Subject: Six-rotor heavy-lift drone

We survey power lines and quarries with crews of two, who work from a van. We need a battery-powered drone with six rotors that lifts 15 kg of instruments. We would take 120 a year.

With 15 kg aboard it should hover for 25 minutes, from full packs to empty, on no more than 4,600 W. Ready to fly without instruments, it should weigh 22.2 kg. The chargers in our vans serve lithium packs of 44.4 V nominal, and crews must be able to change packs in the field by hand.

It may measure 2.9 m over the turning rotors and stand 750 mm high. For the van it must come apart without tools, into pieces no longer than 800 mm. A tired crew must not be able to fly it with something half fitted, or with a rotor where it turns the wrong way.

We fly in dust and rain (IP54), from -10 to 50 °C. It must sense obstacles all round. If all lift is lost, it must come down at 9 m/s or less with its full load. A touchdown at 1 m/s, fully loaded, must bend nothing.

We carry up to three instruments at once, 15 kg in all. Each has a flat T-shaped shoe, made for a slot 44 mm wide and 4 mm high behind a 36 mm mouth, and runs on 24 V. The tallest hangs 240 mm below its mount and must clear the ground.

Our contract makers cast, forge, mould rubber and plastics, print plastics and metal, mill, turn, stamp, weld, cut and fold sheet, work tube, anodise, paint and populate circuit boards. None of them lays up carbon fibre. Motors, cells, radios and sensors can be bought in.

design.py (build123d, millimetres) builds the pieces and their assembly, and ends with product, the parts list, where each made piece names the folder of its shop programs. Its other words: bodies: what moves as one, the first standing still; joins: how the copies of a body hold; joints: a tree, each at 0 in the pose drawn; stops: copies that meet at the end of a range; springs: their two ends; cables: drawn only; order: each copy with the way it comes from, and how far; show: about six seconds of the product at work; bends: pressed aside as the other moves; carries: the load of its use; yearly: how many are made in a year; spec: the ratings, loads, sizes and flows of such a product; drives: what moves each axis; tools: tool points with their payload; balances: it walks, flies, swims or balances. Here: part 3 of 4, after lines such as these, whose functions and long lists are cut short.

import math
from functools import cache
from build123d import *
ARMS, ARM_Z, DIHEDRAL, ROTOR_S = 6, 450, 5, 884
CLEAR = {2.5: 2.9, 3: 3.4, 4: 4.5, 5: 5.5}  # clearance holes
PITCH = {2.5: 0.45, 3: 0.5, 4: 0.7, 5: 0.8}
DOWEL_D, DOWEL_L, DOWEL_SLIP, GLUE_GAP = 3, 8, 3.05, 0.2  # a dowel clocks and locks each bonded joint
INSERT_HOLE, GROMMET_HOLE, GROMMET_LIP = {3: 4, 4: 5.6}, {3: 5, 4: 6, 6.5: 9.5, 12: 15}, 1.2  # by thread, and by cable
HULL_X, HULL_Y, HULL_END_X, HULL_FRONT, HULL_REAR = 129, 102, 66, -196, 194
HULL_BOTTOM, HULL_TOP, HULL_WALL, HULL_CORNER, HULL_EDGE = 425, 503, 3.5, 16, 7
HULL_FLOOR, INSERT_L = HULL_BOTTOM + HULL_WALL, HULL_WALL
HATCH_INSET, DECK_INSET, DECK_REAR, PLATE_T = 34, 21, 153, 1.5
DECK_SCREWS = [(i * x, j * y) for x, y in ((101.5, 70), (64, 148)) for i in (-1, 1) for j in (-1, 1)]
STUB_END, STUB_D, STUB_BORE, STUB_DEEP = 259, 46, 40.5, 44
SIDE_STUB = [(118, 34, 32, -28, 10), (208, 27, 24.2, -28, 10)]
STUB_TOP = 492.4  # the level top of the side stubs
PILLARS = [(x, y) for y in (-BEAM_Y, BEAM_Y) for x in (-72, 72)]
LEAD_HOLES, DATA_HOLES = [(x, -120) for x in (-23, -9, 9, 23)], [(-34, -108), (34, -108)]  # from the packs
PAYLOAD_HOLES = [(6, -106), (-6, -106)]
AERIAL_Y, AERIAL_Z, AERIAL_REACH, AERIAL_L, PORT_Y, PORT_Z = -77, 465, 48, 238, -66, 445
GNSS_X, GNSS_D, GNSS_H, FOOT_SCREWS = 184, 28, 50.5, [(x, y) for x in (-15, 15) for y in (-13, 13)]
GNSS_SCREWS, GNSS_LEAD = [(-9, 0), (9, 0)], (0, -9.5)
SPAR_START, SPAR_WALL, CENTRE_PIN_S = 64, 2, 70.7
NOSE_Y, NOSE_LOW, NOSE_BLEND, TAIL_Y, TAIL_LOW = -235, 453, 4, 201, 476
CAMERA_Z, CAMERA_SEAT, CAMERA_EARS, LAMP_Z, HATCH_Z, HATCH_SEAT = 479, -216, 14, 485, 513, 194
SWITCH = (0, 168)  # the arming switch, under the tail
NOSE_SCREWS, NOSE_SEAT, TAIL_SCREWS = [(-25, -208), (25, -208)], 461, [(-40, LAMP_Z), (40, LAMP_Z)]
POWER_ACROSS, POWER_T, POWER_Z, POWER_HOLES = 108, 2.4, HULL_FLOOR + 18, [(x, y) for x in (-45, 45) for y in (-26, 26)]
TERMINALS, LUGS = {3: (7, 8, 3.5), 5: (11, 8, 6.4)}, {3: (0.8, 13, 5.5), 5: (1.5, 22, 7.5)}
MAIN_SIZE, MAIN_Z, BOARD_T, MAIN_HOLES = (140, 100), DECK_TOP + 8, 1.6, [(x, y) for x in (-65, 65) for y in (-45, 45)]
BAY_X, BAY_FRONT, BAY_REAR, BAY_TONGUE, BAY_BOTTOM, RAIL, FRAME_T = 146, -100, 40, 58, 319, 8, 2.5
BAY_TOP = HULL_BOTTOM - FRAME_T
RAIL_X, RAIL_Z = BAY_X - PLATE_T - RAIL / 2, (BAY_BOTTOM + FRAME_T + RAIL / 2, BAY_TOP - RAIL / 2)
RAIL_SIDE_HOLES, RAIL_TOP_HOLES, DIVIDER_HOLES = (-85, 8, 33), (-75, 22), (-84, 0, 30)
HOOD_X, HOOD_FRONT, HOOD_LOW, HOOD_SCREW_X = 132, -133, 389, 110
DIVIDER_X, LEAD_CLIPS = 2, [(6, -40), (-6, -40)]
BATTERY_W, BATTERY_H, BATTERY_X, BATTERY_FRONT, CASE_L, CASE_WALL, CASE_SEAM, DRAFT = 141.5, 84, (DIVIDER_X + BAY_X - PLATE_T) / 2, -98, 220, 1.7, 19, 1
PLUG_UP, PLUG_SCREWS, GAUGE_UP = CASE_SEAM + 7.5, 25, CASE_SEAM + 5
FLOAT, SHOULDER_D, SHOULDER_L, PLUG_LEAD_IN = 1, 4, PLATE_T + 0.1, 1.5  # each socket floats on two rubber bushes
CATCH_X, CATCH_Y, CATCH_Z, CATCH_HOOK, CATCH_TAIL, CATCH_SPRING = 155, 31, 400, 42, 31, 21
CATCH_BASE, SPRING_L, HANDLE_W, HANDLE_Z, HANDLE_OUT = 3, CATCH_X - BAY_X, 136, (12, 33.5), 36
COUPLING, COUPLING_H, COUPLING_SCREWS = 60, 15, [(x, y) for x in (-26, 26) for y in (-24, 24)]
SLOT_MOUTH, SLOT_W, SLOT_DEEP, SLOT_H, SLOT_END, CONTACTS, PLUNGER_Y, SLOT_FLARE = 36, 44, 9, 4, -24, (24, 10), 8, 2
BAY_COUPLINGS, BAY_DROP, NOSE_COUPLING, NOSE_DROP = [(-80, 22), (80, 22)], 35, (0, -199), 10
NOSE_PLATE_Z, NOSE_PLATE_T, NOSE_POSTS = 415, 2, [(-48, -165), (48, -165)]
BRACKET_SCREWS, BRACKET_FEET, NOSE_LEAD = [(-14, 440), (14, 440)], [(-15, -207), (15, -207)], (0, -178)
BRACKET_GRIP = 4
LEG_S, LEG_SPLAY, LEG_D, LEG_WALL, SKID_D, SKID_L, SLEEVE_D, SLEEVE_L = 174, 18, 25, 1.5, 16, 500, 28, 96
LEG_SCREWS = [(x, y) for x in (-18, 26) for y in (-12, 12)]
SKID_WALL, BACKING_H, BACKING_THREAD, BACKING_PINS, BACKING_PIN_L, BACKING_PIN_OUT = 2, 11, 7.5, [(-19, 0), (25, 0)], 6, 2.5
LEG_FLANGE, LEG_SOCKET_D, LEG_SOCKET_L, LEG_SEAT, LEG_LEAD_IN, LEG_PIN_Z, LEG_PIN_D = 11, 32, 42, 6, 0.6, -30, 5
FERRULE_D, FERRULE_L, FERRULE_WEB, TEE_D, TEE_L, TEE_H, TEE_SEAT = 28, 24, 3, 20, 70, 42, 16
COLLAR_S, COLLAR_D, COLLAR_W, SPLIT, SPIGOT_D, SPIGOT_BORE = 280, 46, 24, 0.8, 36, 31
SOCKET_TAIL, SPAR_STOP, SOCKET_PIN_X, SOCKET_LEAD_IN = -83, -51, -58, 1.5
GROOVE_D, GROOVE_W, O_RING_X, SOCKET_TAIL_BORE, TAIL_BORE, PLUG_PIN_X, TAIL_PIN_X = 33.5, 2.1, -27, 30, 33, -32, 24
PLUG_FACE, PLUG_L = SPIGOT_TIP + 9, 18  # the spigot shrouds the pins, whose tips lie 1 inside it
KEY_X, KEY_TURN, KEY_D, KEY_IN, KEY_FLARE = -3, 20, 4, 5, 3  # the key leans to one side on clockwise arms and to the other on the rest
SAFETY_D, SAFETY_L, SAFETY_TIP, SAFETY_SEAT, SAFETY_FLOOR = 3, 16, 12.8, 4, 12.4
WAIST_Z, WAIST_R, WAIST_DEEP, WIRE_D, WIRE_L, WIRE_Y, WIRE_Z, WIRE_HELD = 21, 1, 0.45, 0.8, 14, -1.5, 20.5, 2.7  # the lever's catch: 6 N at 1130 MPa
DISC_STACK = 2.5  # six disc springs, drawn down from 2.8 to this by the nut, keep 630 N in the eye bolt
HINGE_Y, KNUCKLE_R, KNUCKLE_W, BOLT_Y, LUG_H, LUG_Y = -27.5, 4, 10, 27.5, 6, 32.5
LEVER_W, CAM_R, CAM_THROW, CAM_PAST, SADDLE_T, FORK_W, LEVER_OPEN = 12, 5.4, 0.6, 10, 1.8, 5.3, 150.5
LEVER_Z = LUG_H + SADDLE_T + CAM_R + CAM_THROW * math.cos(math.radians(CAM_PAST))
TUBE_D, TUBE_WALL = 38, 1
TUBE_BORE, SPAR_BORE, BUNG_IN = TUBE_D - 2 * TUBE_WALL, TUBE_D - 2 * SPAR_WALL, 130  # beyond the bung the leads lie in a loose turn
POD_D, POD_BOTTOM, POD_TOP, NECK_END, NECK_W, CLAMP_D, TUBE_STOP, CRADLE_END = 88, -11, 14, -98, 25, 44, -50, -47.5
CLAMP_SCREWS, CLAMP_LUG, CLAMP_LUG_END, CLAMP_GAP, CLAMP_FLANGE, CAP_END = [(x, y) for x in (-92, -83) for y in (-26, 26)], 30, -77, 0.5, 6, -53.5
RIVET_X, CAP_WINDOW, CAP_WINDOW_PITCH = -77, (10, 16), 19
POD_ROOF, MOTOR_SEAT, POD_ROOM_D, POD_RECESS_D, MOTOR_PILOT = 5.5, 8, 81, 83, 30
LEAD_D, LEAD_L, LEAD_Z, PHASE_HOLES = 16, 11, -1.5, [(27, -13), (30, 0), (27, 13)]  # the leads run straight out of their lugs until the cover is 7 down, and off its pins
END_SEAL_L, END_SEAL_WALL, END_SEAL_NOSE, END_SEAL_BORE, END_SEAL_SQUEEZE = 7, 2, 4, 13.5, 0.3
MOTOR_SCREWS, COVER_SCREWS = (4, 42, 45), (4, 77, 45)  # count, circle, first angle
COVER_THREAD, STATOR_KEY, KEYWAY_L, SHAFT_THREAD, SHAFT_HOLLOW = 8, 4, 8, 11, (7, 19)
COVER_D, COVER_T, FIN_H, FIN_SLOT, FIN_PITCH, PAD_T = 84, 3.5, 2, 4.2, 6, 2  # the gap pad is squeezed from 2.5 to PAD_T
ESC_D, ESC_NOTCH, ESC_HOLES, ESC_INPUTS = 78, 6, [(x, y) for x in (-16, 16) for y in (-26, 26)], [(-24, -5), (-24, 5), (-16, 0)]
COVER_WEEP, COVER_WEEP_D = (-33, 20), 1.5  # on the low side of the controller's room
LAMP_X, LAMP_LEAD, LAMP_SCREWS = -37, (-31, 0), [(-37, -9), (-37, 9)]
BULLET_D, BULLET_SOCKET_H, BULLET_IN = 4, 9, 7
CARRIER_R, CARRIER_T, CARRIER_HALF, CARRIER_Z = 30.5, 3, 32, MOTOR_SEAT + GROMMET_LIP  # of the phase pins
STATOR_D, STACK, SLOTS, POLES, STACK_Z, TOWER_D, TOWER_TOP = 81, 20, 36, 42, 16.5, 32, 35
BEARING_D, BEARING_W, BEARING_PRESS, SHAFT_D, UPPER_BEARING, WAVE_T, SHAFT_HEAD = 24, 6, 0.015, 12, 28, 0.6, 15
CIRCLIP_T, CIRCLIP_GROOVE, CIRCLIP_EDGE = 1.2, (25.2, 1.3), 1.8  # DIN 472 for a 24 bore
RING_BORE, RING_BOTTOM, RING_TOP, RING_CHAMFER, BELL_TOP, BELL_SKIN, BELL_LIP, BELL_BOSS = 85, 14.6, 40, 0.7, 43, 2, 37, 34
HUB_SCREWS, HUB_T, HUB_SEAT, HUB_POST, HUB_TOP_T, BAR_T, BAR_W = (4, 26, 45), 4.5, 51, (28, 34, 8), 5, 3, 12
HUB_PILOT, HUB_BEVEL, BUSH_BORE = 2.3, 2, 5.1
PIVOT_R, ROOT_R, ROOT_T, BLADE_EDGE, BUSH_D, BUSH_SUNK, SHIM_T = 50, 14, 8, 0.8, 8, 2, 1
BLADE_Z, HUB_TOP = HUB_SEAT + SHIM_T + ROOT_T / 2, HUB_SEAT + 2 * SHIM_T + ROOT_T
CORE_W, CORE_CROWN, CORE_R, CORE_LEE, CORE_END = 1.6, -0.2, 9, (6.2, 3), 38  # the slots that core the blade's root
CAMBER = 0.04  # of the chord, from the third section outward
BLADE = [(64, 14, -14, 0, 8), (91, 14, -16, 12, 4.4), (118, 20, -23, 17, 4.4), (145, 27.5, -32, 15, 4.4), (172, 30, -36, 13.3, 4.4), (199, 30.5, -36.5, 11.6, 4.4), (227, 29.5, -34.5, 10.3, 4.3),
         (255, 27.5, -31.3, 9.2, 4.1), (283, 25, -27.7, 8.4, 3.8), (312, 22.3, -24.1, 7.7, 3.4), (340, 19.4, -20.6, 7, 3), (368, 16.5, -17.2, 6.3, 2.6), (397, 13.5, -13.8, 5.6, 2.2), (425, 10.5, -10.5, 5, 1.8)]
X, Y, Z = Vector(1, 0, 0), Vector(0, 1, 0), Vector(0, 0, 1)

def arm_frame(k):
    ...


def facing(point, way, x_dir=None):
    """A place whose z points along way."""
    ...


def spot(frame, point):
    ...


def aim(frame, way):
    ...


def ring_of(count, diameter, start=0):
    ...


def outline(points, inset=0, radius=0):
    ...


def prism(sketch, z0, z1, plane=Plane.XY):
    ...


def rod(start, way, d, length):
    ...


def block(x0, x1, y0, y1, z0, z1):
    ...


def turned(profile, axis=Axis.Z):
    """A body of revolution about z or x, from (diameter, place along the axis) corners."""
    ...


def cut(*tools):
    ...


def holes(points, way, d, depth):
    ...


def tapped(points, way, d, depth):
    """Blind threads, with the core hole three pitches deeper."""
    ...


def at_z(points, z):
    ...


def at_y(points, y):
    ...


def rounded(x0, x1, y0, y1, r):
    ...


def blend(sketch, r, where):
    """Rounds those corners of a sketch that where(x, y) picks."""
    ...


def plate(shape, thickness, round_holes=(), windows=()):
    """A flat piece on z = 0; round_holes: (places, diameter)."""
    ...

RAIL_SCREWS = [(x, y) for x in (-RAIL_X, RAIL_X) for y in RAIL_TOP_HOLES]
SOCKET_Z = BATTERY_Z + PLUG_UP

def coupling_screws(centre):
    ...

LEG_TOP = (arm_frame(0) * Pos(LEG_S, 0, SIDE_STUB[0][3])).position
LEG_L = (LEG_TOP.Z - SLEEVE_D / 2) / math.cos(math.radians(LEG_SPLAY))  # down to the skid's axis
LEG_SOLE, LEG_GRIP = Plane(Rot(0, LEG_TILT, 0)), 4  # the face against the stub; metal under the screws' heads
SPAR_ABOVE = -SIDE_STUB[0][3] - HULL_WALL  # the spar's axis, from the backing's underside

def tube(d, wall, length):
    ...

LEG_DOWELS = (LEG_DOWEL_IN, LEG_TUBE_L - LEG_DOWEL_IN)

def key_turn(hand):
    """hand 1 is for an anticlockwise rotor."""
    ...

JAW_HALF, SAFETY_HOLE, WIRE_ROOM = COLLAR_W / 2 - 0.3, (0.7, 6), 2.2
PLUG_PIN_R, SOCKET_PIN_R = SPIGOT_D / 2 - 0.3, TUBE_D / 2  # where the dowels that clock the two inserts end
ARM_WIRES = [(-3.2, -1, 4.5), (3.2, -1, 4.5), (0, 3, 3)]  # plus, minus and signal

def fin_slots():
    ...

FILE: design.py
def make_pod_cover():
    """Its origin is the middle of its top."""
    with BuildPart() as part:
        add(rod((0, 0, 0), -Z, COVER_D, COVER_T))
        add([rod(p, Z, 6, PAD_T) for p in at_z(ESC_HOLES, 0)])
        cut(*[prism(slot, -COVER_T, FIN_H - COVER_T) for slot in fin_slots()])
        holes(at_z(ring_of(*COVER_SCREWS) + [LAMP_LEAD], 0), -Z, CLEAR[3], COVER_T)
        holes([(*COVER_WEEP, 0)], -Z, COVER_WEEP_D, COVER_T)
        holes(at_z(ESC_HOLES + LAMP_SCREWS, PAD_T), -Z, 2.5, PAD_T + COVER_T)
    return part.part


def make_thermal_pad():
    return block(0, 26, -20, 20, 0, PAD_T)


def make_navigation_lamp():
    with BuildPart() as part:
        add(prism(rounded(-10, 10, -16, 16, 4), -15, 0))
        fillet(part.faces().sort_by(Axis.Z)[0].edges(), 1.5)
        places = [(x - LAMP_X, y) for x, y in LAMP_SCREWS]
        holes(at_z(places, 0), -Z, CLEAR[2.5], 4)
        holes(at_z(places, -4), -Z, 5.2, 11)
    return part.part


# ---------------------------------------------------------------- motor
BEARING_TOP, FLANGE_TOP = UPPER_BEARING + BEARING_W, 14


def motor_base_profile():
    low, seat = MOTOR_SEAT - CIRCLIP_GROOVE[1] - CIRCLIP_EDGE, BEARING_D - BEARING_PRESS
    return [(BEARING_D + 1, low), (MOTOR_PILOT - 0.7, low), (MOTOR_PILOT - 0.1, low + 0.3), (MOTOR_PILOT - 0.1, MOTOR_SEAT), (51, MOTOR_SEAT), (51, FLANGE_TOP), (36, FLANGE_TOP), (36, STACK_Z), (TOWER_D - 0.04, STACK_Z),
            (TOWER_D - 0.04, TOWER_TOP - 0.5), (TOWER_D - 1, TOWER_TOP), (21.5, TOWER_TOP), (21.5, BEARING_TOP), (seat, BEARING_TOP), (seat, low + 0.5)]


def stator_keyway():
    return rounded(TOWER_D / 2 - 1.5, 30, -STATOR_KEY / 2 - 0.05, STATOR_KEY / 2 + 0.05, 1.6)


def make_motor_base():
    with BuildPart() as part:
        add(turned(motor_base_profile()))
        cut(rod((0, 0, MOTOR_SEAT), -Z, *CIRCLIP_GROOVE))
        holes(at_z(ring_of(*MOTOR_SCREWS), MOTOR_SEAT), Z, 4, FLANGE_TOP - MOTOR_SEAT)
        cut(prism(stator_keyway(), TOWER_TOP - KEYWAY_L, TOWER_TOP))
    return part.part


# Between the bearings: bore, diameter and length. The inner one is shorter, so that the wave washer preloads the balls.
BEARING_GAP = UPPER_BEARING - MOTOR_SEAT - BEARING_W
OUTER_SPACER, INNER_SPACER = (21.5, BEARING_D - 0.1, BEARING_GAP), (SHAFT_D + 0.1, 15, BEARING_GAP - 0.05)


def make_bearing_spacer():
    return make_ring(*OUTER_SPACER)


def make_shaft_sleeve():
    return make_ring(*INNER_SPACER)


def make_stator():
    with BuildPart() as part:
        with BuildSketch(Plane.XY.offset(STACK_Z)):
            Circle(27.5)
            with PolarLocations(33.5, SLOTS):
                Rectangle(13, 2.4)
            with PolarLocations(STATOR_D / 2 - 0.6, SLOTS):
                Rectangle(1, 5.2)
            Circle(TOWER_D / 2, mode=Mode.SUBTRACT)
            with PolarLocations(21.5, 12):
                Circle(3.2, mode=Mode.SUBTRACT)
        extrude(amount=STACK)
        add(prism(rounded(TOWER_D / 2 - 0.9, TOWER_D / 2 + 1, -STATOR_KEY / 2, STATOR_KEY / 2, 0.9), TOWER_TOP - 7, STACK_Z + STACK))
    return part.part


def make_winding():
    """All 36 coils, joined by their bridges."""
    with BuildPart() as coil:
        add(prism(rounded(-2.35, 2.35, STACK_Z - 3, STACK_Z + STACK + 3, 1.2), 28, 39, Plane.YZ))
        cut(block(27, 40, -1.2, 1.2, STACK_Z, STACK_Z + STACK))
    with BuildPart() as part:
        with PolarLocations(0, SLOTS):
            add(coil.part)
        add(turned([(62, STACK_Z - 4), (70, STACK_Z - 4), (70, STACK_Z - 2.5), (62, STACK_Z - 2.5)]))
    return part.part


def make_phase_plug():
    """Three pins on the winding's flexible tails. Only the pod's rubber grommets locate them, so they float to the controller's sockets as the cover goes on."""
    tip, shank = POD_BOTTOM + PAD_T + BOARD_T + BULLET_SOCKET_H - BULLET_IN, POD_ROOF - GROMMET_LIP
    with BuildPart() as part:
        with BuildSketch(Plane.XY.offset(CARRIER_Z)):
            with BuildLine():
                CenterArc((0, 0), CARRIER_R, -CARRIER_HALF, 2 * CARRIER_HALF)
            trace(line_width=7)
        extrude(amount=CARRIER_T)
        with Locations(*PHASE_HOLES):
            add(turned([(0, tip), (BULLET_D - 1.4, tip), (BULLET_D, tip + 1), (BULLET_D, shank - 1), (BULLET_D + 0.3, shank), (BULLET_D + 0.3, CARRIER_Z), (0, CARRIER_Z)]))
    return part.part


def make_magnet_ring():
    with BuildPart() as part:
        add(turned([(RING_BORE, RING_BOTTOM), (POD_D - 2 * RING_CHAMFER, RING_BOTTOM), (POD_D, RING_BOTTOM + RING_CHAMFER), (POD_D, RING_TOP - RING_CHAMFER),
                    (POD_D - 2 * RING_CHAMFER, RING_TOP), (RING_BORE, RING_TOP)]))
        with BuildSketch(Plane.XY.offset(STACK_Z)):
            with PolarLocations(STATOR_D / 2 + 0.4 + 1, POLES):
                Rectangle(2, 5)
        extrude(amount=STACK)
    return part.part


BELL_FOOT = BEARING_TOP + WAVE_T


def bell_profile():
    fit, seat = RING_BORE - 0.06, BELL_TOP - 2
    return [(SHAFT_D, BELL_FOOT), (16, BELL_FOOT), (16, BELL_LIP), (fit - 0.8, BELL_LIP), (fit, BELL_LIP + 0.4), (fit, RING_TOP), (POD_D, RING_TOP),
            (POD_D, RING_TOP + 0.6), (POD_D - 5, BELL_TOP), (SHAFT_HEAD + 0.1, BELL_TOP), (SHAFT_HEAD + 0.1, seat), (SHAFT_D, seat)]


def bell_recess():
    with BuildSketch() as sketch:
        Circle(RING_BORE / 2 - 2)
        Circle(BELL_BOSS / 2, mode=Mode.SUBTRACT)
    return sketch.sketch


def make_motor_bell():
    with BuildPart() as part:
        add(turned(bell_profile()))
        cut(prism(bell_recess(), BELL_LIP, BELL_TOP - BELL_SKIN))
        holes(at_z(ring_of(*HUB_SCREWS), BELL_TOP), -Z, 3, 10)
    return part.part


def shaft_profile():
    seat, slip, tight = BELL_TOP - 2, SHAFT_D, SHAFT_D + 0.04
    return [(0, MOTOR_SEAT), (slip - 1, MOTOR_SEAT), (slip, MOTOR_SEAT + 0.5), (slip, BELL_FOOT), (tight, BELL_FOOT + 0.3), (tight, seat), (SHAFT_HEAD - 0.05, seat), (SHAFT_HEAD - 0.05, BELL_TOP + 1.5), (SHAFT_HEAD - 1, BELL_TOP + 2), (0, BELL_TOP + 2)]


def make_motor_shaft():
    with BuildPart() as part:
        add(turned(shaft_profile()))
        tapped([(0, 0, MOTOR_SEAT)], Z, 5, SHAFT_THREAD)
        holes([(0, 0, BELL_TOP + 2)], -Z, *SHAFT_HOLLOW)
    return part.part


# ---------------------------------------------------------------- propeller
def hub_plan():
    with BuildSketch() as sketch:
        SlotCenterToCenter(2 * PIVOT_R, 2 * ROOT_R)
        Circle(18)
        blend(sketch, 8, lambda x, y: abs(abs(y) - ROOT_R) < 0.01 and abs(x) < 20)
    return sketch.sketch


def hub_posts():
    near, far, half = HUB_POST
    return [outline([(side * near, -half), (side * far, -half), (side * far, half), (side * near, half)]) for side in (1, -1)]


PIVOTS, CENTRE_POST = [(-PIVOT_R, 0), (PIVOT_R, 0)], 7
# A blade folds until the flank of its neck meets the corner of a post.
FOLD = math.degrees(math.atan2(HUB_POST[2], HUB_POST[1] - PIVOT_R) - math.asin(ROOT_R / math.hypot(HUB_POST[2], HUB_POST[1] - PIVOT_R)))


def make_hub_base():
    with BuildPart() as part:
        add(prism(hub_plan(), BELL_TOP, HUB_SEAT))
        cut(block(-HUB_POST[0], HUB_POST[0], -30, 30, BELL_TOP + HUB_T, HUB_TOP))
        add([prism(post, HUB_SEAT, HUB_TOP) for post in hub_posts()])
        add(rod((0, 0, BELL_TOP), Z, CENTRE_POST, HUB_TOP - BELL_TOP))
        holes([(0, 0, BELL_TOP)], Z, SHAFT_HEAD, HUB_PILOT)
        holes(at_z(ring_of(*HUB_SCREWS), BELL_TOP), Z, CLEAR[3], HUB_T)
        holes(at_z(PIVOTS, BELL_TOP), Z, BUSH_BORE, 10)
        holes(at_z(PIVOTS, HUB_SEAT), -Z, BUSH_D, BUSH_SUNK + 0.2)
    return part.part


def hub_top_plan():
    with BuildSketch() as sketch:
        SlotCenterToCenter(2 * PIVOT_R, 2 * ROOT_R)
        for side in (1, -1):
            add(outline([(-30, side * 16), (-22, side * 10), (22, side * 10), (30, side * 16)]), mode=Mode.SUBTRACT)
        blend(sketch, 8, lambda x, y: abs(x) < 30)
    return sketch.sketch


def hub_windows():
    return [rounded(side * 6, side * 26, -4.2, 4.2, 4.1) for side in (1, -1)]


def make_hub_top():
    with BuildPart() as part:
        add(prism(hub_top_plan(), 0, HUB_TOP_T))
        chamfer(part.faces().sort_by(Axis.Z)[-1].edges(), HUB_BEVEL)
        cut(*[prism(window, 0, HUB_TOP_T) for window in hub_windows()])
        holes(at_z(PIVOTS, 0), Z, BUSH_BORE, HUB_TOP_T)
        holes(at_z(PIVOTS, 0), Z, BUSH_D, BUSH_SUNK + 0.2)
    return part.part


def make_hub_bar():
    with BuildSketch() as bar:
        SlotCenterToCenter(2 * PIVOT_R, BAR_W)
    return plate(bar.sketch, BAR_T, [(PIVOTS, CLEAR[5])])


def bush_profile():
    h, d = HUB_TOP - HUB_SEAT + 2 * BUSH_SUNK, BUSH_D - 0.03
    return [(BUSH_BORE, 0), (d - 0.6, 0), (d, 0.3), (d, h - 0.3), (d - 0.6, h), (BUSH_BORE, h)]


def make_blade_bush():
    return turned(bush_profile())


def blade_arch(radius, chord, t):
    """How far the blade's middle line rises over its chord, at t from the leading edge."""
    return CAMBER * min(1, (radius - BLADE[0][0]) / (BLADE[2][0] - BLADE[0][0])) * chord * 4 * t * (1 - t)


def blade_section(radius, lead, trail, pitch, thick):
    """Across the blade: rounded lands at both edges, and between them the back and the face."""
    x, slope = radius - PIVOT_R, math.tan(math.radians(pitch))
    land = max(BLADE_EDGE, ROOT_T - (ROOT_T - thick) * 2.4) / 2
    swell, inset = thick - 2 * land, land * 0.08
    skins = []
    for side, share in ((1, 0.8), (-1, 0.2)):
        points = []
        for t in (0, 0.04, 0.12, 0.3, 0.5, 0.75, 1):
            y = lead - inset + (trail - lead + 2 * inset) * t
            points.append(Vector(x, y, y * slope + blade_arch(radius, lead - trail, t) + side * (land + share * swell * 2.6 * math.sqrt(t) * (1 - t))))
        skins.append(points)
    back, face = skins
    return Wire([Edge.make_spline(back, parameters=[0, 0.06, 0.15, 0.32, 0.51, 0.75, 1]), Edge.make_three_point_arc(back[-1], (x, trail, trail * slope), face[-1]),
                 Edge.make_spline(face[::-1], parameters=[0, 0.25, 0.49, 0.68, 0.85, 0.94, 1]), Edge.make_three_point_arc(face[0], (x, lead, lead * slope), back[0])])


def blade_coring(hand):
    """Round-bottomed slots in the root's underside, which lie along the pull and run out in the neck: one passes round the pivot, two begin in its lee"""
    r, neck, (lee_x, lee_y) = CORE_W / 2, BLADE[0][0] - PIVOT_R, CORE_LEE
    with BuildSketch() as flank:
        with BuildLine():
            CenterArc((0, -r), r, 0, 90)
            Polyline((0, 0), (0, -10), (r + 0.2, -10), (r, -r))
        make_face()
    half = Plane.YZ * flank.sketch
    section = lambda x, y, z=CORE_CROWN: Pos(x, y, z) * (half + half.mirror(Plane.XZ)).face()
    slots = [Solid.revolve(section(0, CORE_R), 180, Axis.Z), *[Pos(lee_x, y, CORE_CROWN) * Solid.revolve(half.face(), 180, Axis.Z) for y in (-lee_y, lee_y)]]
    for x, y in ((0, -CORE_R), (lee_x, -lee_y), (lee_x, lee_y), (0, CORE_R)):
        slots += [Solid.extrude(section(x, y), X * (neck - x)), Solid.extrude(section(neck, y), Vector(CORE_END - neck, 0, hand * y / 6 - 1.4))]
    return slots


@cache
def make_blade(hand):
    """Its origin is its pivot; hand 1 turns anticlockwise, seen from above."""
    half, inset = ROOT_T / 2, ROOT_T * 0.04
    with BuildPart() as part:
        with BuildSketch(Plane.YZ):
            with BuildLine():
                ThreePointArc((ROOT_R - inset, half), (ROOT_R, 0), (ROOT_R - inset, -half))
                Polyline((ROOT_R - inset, -half), (0, -half), (0, half), (ROOT_R - inset, half))
            flank = make_face()
        revolve(axis=Axis.Z, revolution_arc=180)
        with BuildSketch(Plane.YZ):
            add([flank, flank.mirror(Plane.YZ)])
        extrude(amount=BLADE[0][0] - PIVOT_R)
        add(Solid.make_loft([blade_section(*row) for row in BLADE]))
        with BuildSketch():  # the ridge round the root
            with BuildLine():
                CenterArc((0, 0), 22, -30, 60)
            trace(line_width=1.6)
        extrude(amount=half + 0.6)
        holes([(0, 0, -half)], Z, BUSH_D + 0.2, ROOT_T)
        cut(*blade_coring(1))
        if hand < 0:
            mirror(about=Plane.XZ, mode=Mode.REPLACE)
    return part.part


# ---------------------------------------------------------------- standard parts
def hexagon(across, z0, z1):
    with BuildSketch() as sketch:
        RegularPolygon(across / 2, 6, major_radius=False)
    return prism(sketch.sketch, z0, z1)


def make_screw(kind, d, length):
    tip = 0.12 * d
    shank = [(0, -length), (d - 2 * tip, -length), (d, tip - length)]
    if kind == "TAPPING":
        with BuildPart() as part:
            add(turned([(0, -length), (0.6, -length), (d, 0.8 * d - length), (d, 0), (5.5, 0), (5.5, 1.4), (3.6, 2.4), (0, 2.4)]))
            cut(block(-1.4, 1.4, -0.3, 0.3, 1.2, 3), block(-0.3, 0.3, -1.4, 1.4, 1.2, 3))
        return part.part
    wide, top, key = {"ISO4762": ({2.5: 4.5, 3: 5.5, 4: 7, 5: 8.5}[d], d, 0.8 * d), "ISO7380": (1.9 * d, 0.55 * d, 0.62 * d), "ISO10642": (2.24 * d, 0, 0.64 * d)}[kind]
    head = {"ISO4762": [(d, 0), (wide, 0), (wide, 0.9 * top), (0.9 * wide, top)], "ISO7380": [(d, 0), (wide, 0), (wide, 0.15 * top), (0.85 * wide, 0.55 * top), (0.5 * wide, top)],
            "ISO10642": [(d, (d - wide) / 2), (wide, 0)]}[kind]
    with BuildPart() as part:
        add(turned(shank + head + [(0, top)]))
        cut(hexagon(key, top - 0.4 * d, top))
    return part.part


def make_nut(d, across, height, collar=0):
    with BuildPart() as part:
        add(hexagon(across, 0, height))
        if collar:
            add(turned([(0, height), (across - 0.5, height), (across - 1.5, height + collar), (0, height + collar)]))
        holes([(0, 0, 0)], Z, d, height + collar)
    return part.part


def make_ring(bore, d, height):
    return tube(d, (d - bore) / 2, height)


def make_circlip():
    with BuildPart() as part:
        add(make_ring(BEARING_D - 3.6, CIRCLIP_GROOVE[0], CIRCLIP_T))
        cut(block(0, BEARING_D, -2.5, 2.5, 0, CIRCLIP_T))
    return part.part


def make_dowel(d, length):
    return turned([(0, 0), (0.8 * d, 0), (d, 0.1 * d), (d, length - 0.1 * d), (0.8 * d, length), (0, length)])


def make_grommet(bore, grip):
    """In a wall from z = 0 to grip."""
    neck, lip = GROMMET_HOLE[bore] + 0.2, GROMMET_HOLE[bore] + 2
    return turned([(bore, -GROMMET_LIP), (lip, -GROMMET_LIP), (lip, 0), (neck, 0), (neck, grip), (lip, grip), (lip, grip + GROMMET_LIP), (bore, grip + GROMMET_LIP)])


def make_insert(d):
    """Drawn without its knurl, which melts into the wall"""
    return make_ring(d, INSERT_HOLE[d] + 0.06, INSERT_L)


def make_o_ring():
    with BuildPart() as part:
        Torus(GROOVE_D / 2 + 0.75, 0.75)
    return part.part


def make_switch():
    return turned([(0, -14), (8, -14), (8, 0), (11, 0), (11, 2.5), (6, 2.5), (6, 5), (0, 5)])


# ---------------------------------------------------------------- where each copy goes, and in what order
PLACES, BODIES, FASTENERS = {}, {"frame": []}, {}
JOINS, JOINTS, STOPS, DRIVES, SPRINGS, BENDS, CABLES = [], [], [], [], [], [], []
HEADS = {"ISO4762": "Cap screw", "ISO7380": "Button screw", "ISO10642": "Countersunk screw"}
CAP, BUTTON, SUNK, TAPPING = "ISO4762", "ISO7380", "ISO10642", "TAPPING"


def fit(name, place=Location(), body="frame"):
    PLACES.setdefault(name, []).append(place)
    BODIES.setdefault(body, []).append(copy := f"{name}-{len(PLACES[name])}")
    return copy


def xyz(v):
    return [round(c, 4) for c in Vector(v)]


def put(copies, way=None, travel=40, frame=Location()):
    step = {"put": [copies] if isinstance(copies, str) else list(copies)}
    return {**step, "from": xyz(aim(frame, way)), "travel": travel} if way is not None else step


def put_by(copies, *path):
    return {**put(copies), "path": [xyz(move) for move in path]}


def group(name, steps, way, travel, frame=Location()):
    """Built aside, then put in as one."""
    return [{"group": name, "steps": steps}, put("@" + name, way, travel, frame)]


def screws(kind, d, length, points, out, frame=Location(), body="frame"):
    """Screws whose heads bear at points and look toward out; gives their step."""
    name = f"Tapping screw {d}x{length}" if kind == TAPPING else f"{HEADS[kind]} M{d}x{length}"
    FASTENERS[name] = {"bought": f"{kind} {'' if kind == TAPPING else 'M'}{d}x{length}", "finish": "blackened steel"}
    return put([fit(name, frame * facing(p, out), body) for p in points], out, length + 2, frame)


def through_opening(step, *path):
    """The same step for what comes in by the shell's opening, and then along path."""
    return put_by(step["put"], *path, Z * 90)


def spacers(d, length, points):
    name = f"Spacer M{d}x{length}"
    FASTENERS[name] = {"bought": f"hexagon spacer M{d} x {length}, tapped through", "material": "aluminium 6061-T6", "finish": "black anodised", "threads": [thread(d, (0, 0, 0), (0, 0, length))]}
    return [fit(name, Pos(p)) for p in points]


def grommets(bore, grip, points, out, wall, frame=Location(), body="frame"):
    """Rubber grommets in the copy wall, whose outer face is at points."""
    name = f"Grommet {bore}x{grip}"
    FASTENERS[name] = {"bought": f"rubber grommet for a {bore} cable in a {grip} wall", "material": "rubber EPDM", "finish": "black rubber"}
    fitted = [fit(name, frame * facing(p, -out), body) for p in points]
    join("press", *[(copy, wall) for copy in fitted])
    return put(fitted, out, grip + 3, frame)


def inserts(d, points, out, frame=Location()):
    """Threaded inserts, set hot into the shell from outside."""
    name = f"Insert M{d}"
    FASTENERS[name] = {"bought": f"knurled heat-set insert M{d} x {INSERT_L}", "material": "brass C360", "finish": "brass", "threads": [thread(d, (0, 0, 0), (0, 0, INSERT_L))]}
    fitted = [fit(name, frame * facing(p, -out)) for p in points]
    join("press", *[(copy, SHELL) for copy in fitted])
    return put(fitted, out, INSERT_L + 1)


def dowels(points, out, into, frame, body="frame"):
    """Dowels whose outer ends lie at points, pressed into the copy into."""
    fitted = [fit("Lock dowel", frame * facing(p, -out), body) for p in points]
    join("press", *[(copy, into) for copy in fitted])
    return put(fitted, out, DOWEL_L + 1, frame)


def terminals(d, points, turns, board, frame=Location(), body="frame"):
    """Screw terminals on a board whose top is at frame; gives their step, and the steps of lugs and screws."""
    high, thick = TERMINALS[d][1], LUGS[d][0]
    posts = [fit(f"Terminal M{d}", frame * Pos(*p, 0), body) for p in points]
    lugs = [fit(f"Ring lug M{d}", frame * Pos(*p, high) * Rot(0, 0, turn), body) for p, turn in zip(points, turns)]
    join("solder", *[(post, board) for post in posts])
    return put(posts, Z, 4, frame), [put(lugs, Z, 10, frame), screws(BUTTON, d, high, at_z(points, high + thick), Z, frame, body)]


def lug_end(d, point, turn, frame):
    """The place of a lug's barrel, where its lead enters."""
    return frame * Pos(*point, TERMINALS[d][1] + LUGS[d][0] / 2) * Rot(0, 0, turn) * Pos(-LUGS[d][1], 0, 0)


def thread(d, start, end, male=False, pitch=None):
    return {"male": male, "d": d, "pitch": pitch or PITCH[d], "from": list(start), "to": list(end)}


def blind(d, points, way, depth):
    return [thread(d, p, Vector(p) + way * depth) for p in points]


def join(how, *pairs):
    JOINS.extend([a, b, how] for a, b in pairs)


def joint(name, kind, on, frame, at, axis, **more):
    JOINTS.append({"name": name, "type": kind, "on": on, "moves": name, "at": xyz(spot(frame, at)), "axis": xyz(aim(frame, axis)), **more})


def cable(d, colour, *route, body="frame"):
    """route: (point, heading), or (point, heading, frame)."""
    through = [[body, xyz(spot(f[0] if f else Location(), p)), xyz(aim(f[0] if f else Location(), Vector(way).normalized()))] for p, way, *f in route]
    CABLES.append({"d": d, "finish": f"{colour} rubber", "through": through})


SHELL, CENTRE = fit("Shell"), fit("Centre ring")
SOCKETS = {}


def fit_shell():
    return [put(SHELL), inserts(4, at_z(DECK_SCREWS, HULL_TOP), Z), inserts(3, at_z(NOSE_POSTS, HULL_BOTTOM), -Z), inserts(3, at_y(BRACKET_SCREWS, HULL_FRONT), -Y), inserts(3, at_y(TAIL_SCREWS, HULL_REAR), Y),
            grommets(6.5, HULL_WALL, at_z(LEAD_HOLES, HULL_BOTTOM), -Z, SHELL), grommets(4, HULL_WALL, at_z(PAYLOAD_HOLES + [NOSE_LEAD], HULL_BOTTOM), -Z, SHELL),
            grommets(3, HULL_WALL, at_z(DATA_HOLES, HULL_BOTTOM), -Z, SHELL), grommets(3, HULL_WALL, [(0, HULL_FRONT, CAMERA_Z)], -Y, SHELL)]


def hand_of(k):
    """1 where the rotor turns anticlockwise, and the ending of its pieces' names."""
    return (1, " CCW") if k % 2 else (-1, "")


def fit_socket(k):
    a, c = arm_frame(k), arm_frame(k) * Pos(COLLAR_S, 0, 0)
    socket, receptacle, jaw, spar = fit("Arm socket" + hand_of(k)[1], c), fit("Arm receptacle", c), fit("Clamp jaw", c), fit("Spar", a)
    pin, wire = fit("Hinge pin", c * facing((-COLLAR_W / 2, HINGE_Y, 0), X)), fit("Catch wire", c * facing((-JAW_HALF, WIRE_Y, WIRE_Z), X))
    SOCKETS[k] = socket, jaw, wire
    join("glue", (socket, spar), (spar, CENTRE), (socket, SHELL), (receptacle, socket), (wire, jaw))
    join("press", (pin, socket))
    steps = [put(socket), put(receptacle, X, 85, c), put(spar, -X, 36, c), dowels([(SOCKET_PIN_X, 0, -SOCKET_PIN_R)], -Z, socket, c),
             *group(f"jaw {k + 1}", [put(jaw), put(wire, -X, WIRE_L + 1, c)], Z, 30, c), put(pin, X, 26, c)]
    steps = [*group(f"socket {k + 1}", steps, X, STUB_END - SPAR_START + 6, c), dowels([(CENTRE_PIN_S, 0, TUBE_D / 2 + DOWEL_L - 2)], Z, CENTRE, a)]
    if k % 3 == 0:
        bed = fit("Resin bed", a * Pos(LEG_S, 0, -SPAR_ABOVE))
        join("glue", (bed, SOCKETS["backing", k]), (bed, spar))
        steps.append(put(bed) | {"in_place": "poured"})
    return steps


def fit_motor(k, p, arm, rotor):
    base, core, coils = fit("Motor base", p, arm), fit("Stator core", p, arm), fit("Stator winding", p, arm)
    bearings = [[fit("Bearing outer ring", p * Pos(0, 0, z), arm), fit("Bearing inner ring", p * Pos(0, 0, z), rotor)] for z in (UPPER_BEARING, MOTOR_SEAT)]
    spacer, sleeve = (fit(name, p * Pos(0, 0, MOTOR_SEAT + BEARING_W), body) for name, body in (("Bearing spacer", arm), ("Shaft sleeve", rotor)))
    bell, shaft, ring = (fit(name, p, rotor) for name in ("Motor bell", "Motor shaft", "Magnet ring"))
    wave, washer = fit("Wave washer", p * Pos(0, 0, BEARING_TOP), rotor), fit("Thrust washer", p * Pos(0, 0, MOTOR_SEAT - 1.2), rotor)
    end_screw = screws(BUTTON, 5, 10, [(0, 0, MOTOR_SEAT - 1.2)], -Z, p, rotor)
    clip = fit("Circlip", p * Pos(0, 0, MOTOR_SEAT - CIRCLIP_T), arm)
    for way, r, end in ((1, CARRIER_R + 1.6, 60), (1, CARRIER_R - 1.6, 85), (-1, CARRIER_R, 60)):  # the winding's tails
        cable(2.4, "black", ((r, 0, CARRIER_Z + CARRIER_T / 2), Y * way, p * Rot(0, 0, way * CARRIER_HALF)), ((r, 0, CARRIER_Z + CARRIER_T / 2), Y * way, p * Rot(0, 0, way * (end - 15))),
              ((33, 0, STACK_Z - 4), (0, way, 0.5), p * Rot(0, 0, way * end)), body=arm)
    join("glue", (core, base), (ring, bell), (end_screw["put"][0], shaft))  # the screw is set with thread locker
    join("press", (shaft, bell), *[(outer, base) for outer, inner in bearings])  # with retaining compound; the fit alone stays tight to 70 C, and takes 0.006 of their C3 play
    joint(rotor, "hinge", arm, p, (0, 0, BELL_TOP), Z if k % 2 else -Z)
    DRIVES.append({"joint": rotor, "by": [core, ring], "rated": 2.9, "peak": 6, "speed": 23400, "brake": False})
    return group(f"motor {k + 1}", [
        put(base), put(bearings[0], -Z, 32, p), put([spacer, sleeve], -Z, 26, p), put(bearings[1], -Z, 12, p), put(clip, -Z, 5, p),
        put([core, coils], Z, 26, p), put(wave, Z, 10, p),
        *group(f"bell {k + 1}", [put(bell), put(shaft, Z, 40, p), put(ring, -Z, 12, p)], Z, 36, p),
        put(washer, -Z, 6, p), end_screw], Z, 22, p)


def fit_propeller(k, p, rotor):
    hub = p * Rot(0, 0, 90)
    steps = [put(base := fit("Hub base", hub, rotor), Z, 8, p), screws(CAP, 3, 10, at_z(ring_of(*HUB_SCREWS), BELL_TOP + HUB_T), Z, hub, rotor)]
    for letter, turn in (("a", 0), ("b", 180)):
        pivot, name = hub * Rot(0, 0, turn) * Pos(PIVOT_R, 0, 0), f"blade {k + 1}{letter}"
        bush = fit("Blade bush", pivot * Pos(0, 0, HUB_SEAT - BUSH_SUNK), rotor)
        shims = [fit("Friction washer", pivot * Pos(0, 0, z), rotor) for z in (HUB_SEAT, HUB_TOP - SHIM_T)]
        blade = fit("Blade CCW" if k % 2 else "Blade CW", pivot * Pos(0, 0, BLADE_Z), name)
        joint(name, "hinge", rotor, pivot, (0, 0, BLADE_Z), Z, range=[-round(FOLD, 1), round(FOLD, 1)], holds_by=[shims[1], blade])
        STOPS.extend({"joint": name, "at": side * round(FOLD, 1), "between": [blade, base]} for side in (-1, 1))
        steps += [put(copy, Z, 18, p) for copy in (bush, shims[0], blade, shims[1])]
    top = HUB_TOP + HUB_TOP_T
    return steps + [put(fit("Hub top", hub * Pos(0, 0, HUB_TOP), rotor), Z, 8, p), put(fit("Hub bar", hub * Pos(0, 0, top), rotor), Z, 8, p),
                    screws(BUTTON, 5, 35, at_z(PIVOTS, top + BAR_T), Z, hub, rotor),
                    put([fit("Lock nut M5", hub * facing((x, y, BELL_TOP), -Z), rotor) for x, y in PIVOTS], -Z, 12, p)]


LUG_TURNS = (-7, 7)  # the supply leads meet the controller's terminals from the tube

def fit_cover(k, p, arm):
    floor = p * Pos(0, 0, POD_BOTTOM)
    top = floor * Pos(0, 0, PAD_T + BOARD_T)
    cover, pad, board = fit("Pod cover", floor, arm), fit("Thermal pad", floor, arm), fit("Speed controller", floor * Pos(0, 0, PAD_T), arm)
    lamp, sockets = fit("Navigation lamp", floor * Pos(LAMP_X, 0, -COVER_T), arm), [fit("Phase socket", top * Pos(x, y, 0), arm) for x, y in PHASE_HOLES]
    posts, leads = terminals(3, ESC_INPUTS[:2], LUG_TURNS, board, top, arm)
    join("glue", (pad, cover))
    join("solder", *[(socket, board) for socket in sockets])
    cable(3, "grey", ((*LAMP_LEAD, PAD_T), -Z, floor), ((*LAMP_LEAD, -COVER_T), -Z, floor), body=arm)
    steps = [put(cover), put(pad, Z, 6, p), *group(f"controller {k + 1}", [put(board), posts, put(sockets, Z, 4, p)], Z, 6, p), screws(BUTTON, 2.5, 6, at_z(ESC_HOLES, 0), Z, top, arm),
             put(lamp, -Z, 6, p), screws(CAP, 2.5, 8, at_z(LAMP_SCREWS, -COVER_T - 4), -Z, floor, arm), *leads]
    return [*group(f"cover {k + 1}", steps, -Z, 20, p), screws(BUTTON, 3, 10, at_z(ring_of(*COVER_SCREWS), -COVER_T), -Z, floor, arm)]


def lay_arm_cables(c, p, arm):
    """Between bung and pod the leads make one loose turn, which lets the cover hang 50 mm down."""
    top, start = p * Pos(0, 0, POD_BOTTOM + PAD_T + BOARD_T), TUBE_STOP - BUNG_IN
    ends = [[((0, 0, 0), X, lug_end(3, point, turn, top))] for point, turn in zip(ESC_INPUTS, LUG_TURNS)]
    ends.append([((-36, 0, POD_ROOF - 1.6), X, p), ((ESC_INPUTS[0][0] - 2, 0, POD_ROOF - 1.6), X, p), ((*ESC_INPUTS[2], 4), (0.3, 0, -1), top)])
    for (y, z, d), end, colour in zip(ARM_WIRES, ends, ("red", "black", "grey")):
        turn = [(Vector(start + 25 + 17 * n, y, z - 0.5) + aim(Rot(90 * n, 0, 0), Y * 11), aim(Rot(90 * n, 0, 0), X + Z), p) for n in range(5)]
        cable(d, colour, ((PLUG_FACE + PLUG_L, y, z), X, c), ((start - 12, y, z), X, p), ((start + 2, y, z), X, p), *turn, ((TUBE_STOP - END_SEAL_L, y, z), X, p), ((TUBE_STOP + 3, y, z), X, p), *end, body=arm)


def fit_latch(k, c):
    latch, (socket, jaw, wire) = f"latch {k + 1}", SOCKETS[k]
    lever, bolt = fit("Clamp lever", c, latch), fit("Eye bolt", c * Pos(0, BOLT_Y, LEVER_Z))
    axle, safety = fit("Lever pin", c * facing((-LEVER_W / 2, BOLT_Y, LEVER_Z), X), latch), fit("Safety pin", c, latch)
    saddle, discs = fit("Cam saddle", c * Pos(0, BOLT_Y, LUG_H)), fit("Disc springs", c * Pos(0, BOLT_Y, -LUG_H - DISC_STACK))
    nut = fit("Lock nut M4", c * facing((0, BOLT_Y, -LUG_H - DISC_STACK), -Z, X))
    join("press", (axle, lever), (safety, lever))
    joint(latch, "hinge", "frame", c, (0, BOLT_Y, LEVER_Z), -X, range=[0, LEVER_OPEN], holds_by=[lever, saddle])
    STOPS.extend([{"joint": latch, "at": 0, "between": [lever, jaw]}, {"joint": latch, "at": LEVER_OPEN, "between": [lever, saddle]}])
    BENDS.append([wire, safety])
    return [put(saddle, Z, 10, c), *group(latch, [put(lever), put(safety, Z, SAFETY_L + 4, c), put(bolt, -Z, 14, c), put(axle, X, 14, c)], Z, 36, c), put(discs, -Z, 12, c), put(nut, -Z, 10, c)]


def fit_arm(k):
    c, p = arm_frame(k) * Pos(COLLAR_S, 0, 0), arm_frame(k) * Pos(ROTOR_S, 0, 0)
    arm, rotor, (socket, jaw, wire), (hand, ending) = f"arm {k + 1}", f"rotor {k + 1}", SOCKETS[k], hand_of(k)
    spigot, plug = fit("Arm spigot" + ending, c, arm), fit("Arm plug", c, arm)
    key, seal = fit("Key pin", c * key_turn(hand) * facing((KEY_X, 0, KEY_IN - SPIGOT_D / 2), -Z), arm), fit("O-ring", c * facing((O_RING_X, 0, 0), X), arm)
    boom, bung = fit("Arm tube", p * Pos(TUBE_STOP, 0, 0), arm), fit("Cable bung", p * Pos(TUBE_STOP - BUNG_IN, 0, 0), arm)
    pod, cap, end_seal, pins = fit("Motor pod", p, arm), fit("Pod cap", p, arm), fit("End seal", p * Pos(TUBE_STOP, 0, 0), arm), fit("Phase plug", p, arm)
    mounts = grommets(BULLET_D, MOTOR_SEAT - POD_ROOF, at_z(PHASE_HOLES, MOTOR_SEAT), Z, pod, p, arm)
    join("glue", (spigot, boom), (plug, spigot))
    join("press", (key, spigot), (bung, boom), (end_seal, pod), (end_seal, boom), *[(pins, mount) for mount in mounts["put"]])
    join("clamp", (pod, boom), (cap, boom))
    joint(arm, "slide", "frame", c, (0, 0, 0), X, range=[0, 75], comes_out=True, after={f"latch {k + 1}": 100}, holds_by=[jaw, spigot])
    STOPS.append({"joint": arm, "at": 0, "between": [spigot, socket]})
    root = [put(spigot), put(key, -Z, 10, c * key_turn(hand)), put(seal, -X, 23, c), put(plug, -X, 31, c), dowels([(PLUG_PIN_X, 0, -PLUG_PIN_R)], -Z, spigot, c, arm)]
    shaft = [put(boom), put(bung, X, BUNG_IN + 12, p), *group(f"spigot {k + 1}", root, -X, 44, c), dowels([(TAIL_PIN_X, 0, -TUBE_D / 2)], -Z, spigot, c, arm)]
    steps = [put(pod), put(end_seal, -X, 55, p), mounts, put(pins, Z, 22, p), *fit_motor(k, p, arm, rotor),
             screws(BUTTON, 4, 8, at_z(ring_of(*MOTOR_SCREWS), POD_ROOF), -Z, p, arm), *group(f"boom {k + 1}", shaft, -X, 52, p),
             put(cap, Z, 24, p), screws(CAP, 3, 14, at_z(CLAMP_SCREWS, CLAMP_FLANGE), Z, p, arm), screws(BUTTON, 3, 6, [(RIVET_X, 0, CLAMP_D / 2)], Z, p, arm),  # the locking screw is set in sealant
             *fit_cover(k, p, arm), *fit_propeller(k, p, rotor)]
    lay_arm_cables(c, p, arm)
    return [*group(arm, steps, X, 80, c), *fit_latch(k, c)]


def fit_stub_parts(k):
    """What each side stub carries: leg socket, positioning antenna, and beside it radio antenna and payload port."""
    side, turn = (1, Rot(0, 0, 0)) if k == 0 else (-1, Rot(0, 0, 180))
    sole, leg, foot = arm_frame(k) * Pos(LEG_S, 0, SIDE_STUB[0][3]), turn * Pos(LEG_TOP) * Rot(0, -LEG_SPLAY, 0), Pos(side * GNSS_X, 0, STUB_TOP)
    backing, socket = fit("Leg backing", sole * Pos(0, 0, HULL_WALL)), fit("Leg socket", leg)
    SOCKETS["leg", k], SOCKETS["backing", k] = (socket, leg), backing
    join("glue", (backing, SHELL))
    pins = [fit("Backing pin", sole * Pos(p)) for p in at_z(BACKING_PINS, HULL_WALL - BACKING_PIN_OUT)]
    join("press", *[(pin, backing) for pin in pins])
    steps = [{"group": backing, "steps": [put(backing), put(pins, -Z, BACKING_PIN_L + 1, sole)]},
             through_opening(put("@" + backing), aim(sole, Z * 5), -X * side * 140), put(socket, -Z, 20, sole), screws(CAP, 4, 14, at_z(LEG_SCREWS, -LEG_GRIP), -Z, sole),
             inserts(3, at_z(FOOT_SCREWS, 0), Z, foot), grommets(3, HULL_WALL, [(*GNSS_LEAD, 0)], Z, SHELL, foot),
             *group(f"antenna {k}", [put(fit("Antenna foot", foot)), put(fit("Positioning antenna", foot * Pos(0, 0, 3)), Z, 14), screws(SUNK, 3, 8, at_z(GNSS_SCREWS, 0), -Z, foot)], Z, 20),
             screws(BUTTON, 3, 8, at_z(FOOT_SCREWS, 3), Z, foot)]
    for name, nut, y, z in (("Radio antenna", "Nut M8x1", AERIAL_Y, AERIAL_Z), ("Payload port", "Nut M10x1", PORT_Y, PORT_Z)):
        steps += [put(fit(name, Pos(side * HULL_X, y, z) * turn), X * side, 14), through_opening(put(fit(nut, facing((side * (HULL_X - HULL_WALL), y, z), -X * side, Y))), -X * side * 60)]
    return steps


def fit_leg(k):
    (socket, leg), name = SOCKETS["leg", k], f"leg {k // 3 + 1}"
    skid_end = leg * facing((0, -SKID_L / 2, -LEG_L), Y)
    ferrule, strut, tee = fit("Leg ferrule", leg, name), fit("Leg tube", leg * Pos(0, 0, TEE_SEAT - LEG_L), name), fit("Skid tee", leg * Pos(0, 0, -LEG_L), name)
    skid, sleeves = fit("Skid", skid_end, name), [fit("Skid sleeve", skid_end * Pos(0, 0, z), name) for z in (0, SKID_L - SLEEVE_L)]
    head = leg * facing((0, aim(leg, Y).Y * LEG_SOCKET_D / 2, LEG_PIN_Z), Y * aim(leg, Y).Y)  # both heads look to the rear
    pin = fit("Lock pin", head, name + " pin")
    join("glue", (ferrule, strut), (strut, tee), (skid, tee), *[(sleeve, skid) for sleeve in sleeves])
    locks = [fit("Leg dowel", leg * facing((0, -FERRULE_D / 2, TEE_SEAT - LEG_L + z), Y), name) for z in LEG_DOWELS]
    join("press", *zip(locks, (tee, ferrule)))
    joint(name + " pin", "slide", "frame", head, (0, 0, 0), Z, range=[0, 42], loose=True)  # it comes out only while its button is pressed
    joint(name, "slide", "frame", leg, (0, 0, LEG_PIN_Z), -Z, range=[0, 45], comes_out=True, lifted=True, after={name + " pin": 42}, holds_by=[pin, ferrule])
    STOPS.append({"joint": name, "at": 0, "between": [ferrule, socket]})
    steps = [put(tee), put(skid, Y, 290, leg), put(sleeves[0], -Y, 100, leg), put(sleeves[1], Y, 100, leg), put(strut, Z, 30, leg), put(ferrule, Z, 25, leg), put(locks, Y, FERRULE_D + 2, leg)]
    return [*group(name, steps, -Z, 45, leg), put(pin, Z, 42, head)]


def fit_nose():
    rim, seal, nose = (fit(name) for name in ("Rim", "Canopy seal", "Nose"))
    camera, window = fit("Camera", facing((0, CAMERA_SEAT, CAMERA_Z), -Y, X)), fit("Camera window", facing((0, NOSE_Y + 2.5, CAMERA_Z), -Y))
    join("glue", (rim, SHELL), (seal, rim), (window, nose))
    steps = [put(nose), put(window, -Y, 6), put(camera, Y, 50), screws(TAPPING, 2.9, 9.5, [(x, CAMERA_SEAT + 2, CAMERA_Z) for x in (-CAMERA_EARS, CAMERA_EARS)], Y)]
    return [put(rim, Z, 20), put(seal, Z, 20), *group("nose", steps, Vector(0, -1, 4).normalized(), 80),
            screws(TAPPING, 2.9, 13, at_z(NOSE_SCREWS, NOSE_SEAT), Z)]


def fit_tail():
    tail, hatch, lamp = fit("Tail"), fit("Hatch", body="hatch"), fit("Tail lamp", facing((0, TAIL_Y - 2.5, LAMP_Z), Y, X))
    meshes = [fit("Vent mesh", Pos(x, TAIL_Y - 3.5, 506)) for x in (-42, 42)]
    socket = fit("Service socket")
    join("glue", (lamp, tail), (socket, tail), *[(mesh, tail) for mesh in meshes])
    joint("hatch", "slide", "frame", Location(), (0, TAIL_Y, HATCH_Z), Y, range=[0, 15], comes_out=True, holds_by=[hatch, tail])  # pulled out by its tab, it bares the service socket
    return [*group("tail", [put(tail), put(meshes, -Y, 45)], Z, 70), screws(BUTTON, 3, 6, at_y(TAIL_SCREWS, TAIL_Y - 5), Y), put(lamp, Y, 6), put(socket, Y, 20), put(hatch, Y, 12)]


def fit_switch():
    switch, nut = fit("Arming switch", facing((*SWITCH, HULL_BOTTOM), -Z)), fit("Nut M8x1", Pos(*SWITCH, HULL_FLOOR))
    return [put(switch, -Z, 16), through_opening(put(nut), Z * 14, -Y * 40)]


COUPLINGS = []


def fit_coupling(centre, under, plate_t, drop, turn=0):
    """A payload coupling on four spacers, below a plate whose underside is at under; unturned, it opens to the rear."""
    points, top = coupling_screws(centre), Pos(*centre, under - drop) * Rot(0, 0, turn)
    posts, coupling, contacts = spacers(3, drop, at_z(points, under - drop)), fit("Payload coupling", top), fit("Contact block", top)
    plunger = fit("Index plunger", top * facing((COUPLING / 2, PLUNGER_Y, SLOT_DEEP - COUPLING_H - SLOT_H / 2), X))
    join("glue", (contacts, coupling))
    COUPLINGS.append(coupling)
    return [put(posts, -Z, 10), screws(BUTTON, 3, 8 if drop > 10 else 5, at_z(points, under + plate_t), Z),
            *group(coupling, [put(coupling), put(contacts, Z, 10), put(plunger, X, 14, top)], -Z, 10), screws(CAP, 3, 20, at_z(points, under - drop - COUPLING_H), -Z)]


def fit_nose_mount():
    """Its coupling opens forward."""
    sleeves = [fit("Sleeve", Pos(p)) for p in at_z(NOSE_POSTS, NOSE_PLATE_Z + NOSE_PLATE_T)]
    steps = [put(fit("Nose plate", Pos(0, 0, NOSE_PLATE_Z))), put(fit("Nose bracket"), Z, 10), screws(TAPPING, 2.9, 9.5, at_z(BRACKET_FEET, NOSE_PLATE_Z), -Z),
             *fit_coupling(NOSE_COUPLING, NOSE_PLATE_Z, NOSE_PLATE_T, NOSE_DROP, 180)]
    return [*group("nose mount", steps, -Z, 40), screws(BUTTON, 3, 8, at_y(BRACKET_SCREWS, HULL_FRONT - BRACKET_GRIP), -Y) | {"travel": 28},
            put(sleeves, Y, 20), screws(CAP, 3, 14, at_z(NOSE_POSTS, NOSE_PLATE_Z), -Z)]


def catch_frame(side):
    return Pos(side * CATCH_X, CATCH_Y, CATCH_Z) * Rot(0, 0 if side > 0 else 180, 0)


def fit_bay():
    front = BAY_FRONT - PLATE_T
    rails = {(side, z): fit("Bay rail", Pos(side * RAIL_X, 0, z)) for side in (1, -1) for z in RAIL_Z}
    steps = [put(fit("Bay roof", Pos(0, 0, BAY_TOP))), put([rails[side, RAIL_Z[1]] for side in (1, -1)], -Z, 10), screws(BUTTON, 3, 8, at_z(RAIL_SCREWS, HULL_BOTTOM), Z)]
    for side in (1, -1):
        wall = fit("Bay side", Plane.YZ.location * Pos(0, BAY_BOTTOM, side * (BAY_X - PLATE_T / 2) - PLATE_T / 2))
        bracket = fit("Catch bracket left" if side > 0 else "Catch bracket right", Pos(side * CATCH_X, CATCH_Y, CATCH_Z))
        SOCKETS["catch", side] = bracket
        plain = [(side * BAY_X, y, RAIL_Z[0]) for y in RAIL_SIDE_HOLES] + [(side * BAY_X, RAIL_SIDE_HOLES[0], RAIL_Z[1])]
        steps += [put(wall, X * side, 10), put(rails[side, RAIL_Z[0]], -X * side, 10), screws(BUTTON, 3, 8, plain, X * side),
                  put(bracket, X * side, 10), screws(BUTTON, 3, 10, [(side * (BAY_X + CATCH_BASE), y, RAIL_Z[1]) for y in RAIL_SIDE_HOLES[1:]], X * side)]
    plugs = [(x, front, SOCKET_Z) for x in (BATTERY_X, -BATTERY_X)]
    hood, seal = fit("Bay hood"), fit("Hood seal")
    join("glue", (seal, hood))
    SOCKETS["battery"] = sockets = [fit("Battery socket", Pos(p)) for p in plugs]
    mounts = [facing((x + dx, y, z), Y) for x, y, z in plugs for dx in (-PLUG_SCREWS, PLUG_SCREWS)]
    steps += [*group("bay front", [put(fit("Bay front", Plane.XZ.location * Pos(0, BAY_BOTTOM, -BAY_FRONT))), put([fit("Float bush", m) for m in mounts], Y, 4), put(sockets, -Y, 16),
                                   put([fit("Shoulder screw", m * Pos(0, 0, SHOULDER_L)) for m in mounts], Y, 10),
                                   put(fit("Bay divider"), Y, 10), screws(TAPPING, 2.9, 9.5, [(0, front, z) for z in RAIL_Z], -Y),
                                   put(hood, -Y, 24), put(seal, Z, 5), screws(TAPPING, 2.9, 9.5, [(x, BAY_FRONT, RAIL_Z[1]) for x in (-HOOD_SCREW_X, HOOD_SCREW_X)], Y)], -Y, 150),
              screws(BUTTON, 3, 8, [(x, front, z) for x in (-RAIL_X, RAIL_X) for z in RAIL_Z], -Y)]
    tray, clips = fit("Bay floor", Pos(0, 0, BAY_BOTTOM)), [fit("Cable clip", Pos(p)) for p in at_z(LEAD_CLIPS, BAY_BOTTOM)]
    join("glue", *[(clip, tray) for clip in clips])
    join("glue", (CENTRE, SHELL))  # it seals the pillars in the floor
    floor = [put(tray), put(clips, -Z, 5), *[step for centre in BAY_COUPLINGS for step in fit_coupling(centre, BAY_BOTTOM, FRAME_T, BAY_DROP)]]
    return [*group("bay", steps, -Z, 20), put(CENTRE, Z, 130), screws(BUTTON, 4, 12, at_z(PILLARS, BAY_TOP), -Z),
            put(spacers(3, round(POWER_Z - HULL_FLOOR), at_z(POWER_HOLES, HULL_FLOOR)), Z, 80), screws(BUTTON, 3, 12, at_z(POWER_HOLES, BAY_TOP), -Z),
            screws(TAPPING, 2.9, 13, [(0, y, HULL_FLOOR) for y in DIVIDER_HOLES], Z),
            *group("bay floor", floor, -Z, 20), screws(BUTTON, 3, 8, at_z(RAIL_SCREWS, BAY_BOTTOM), -Z), screws(TAPPING, 2.9, 9.5, [(0, y, BAY_BOTTOM) for y in DIVIDER_HOLES], -Z)]
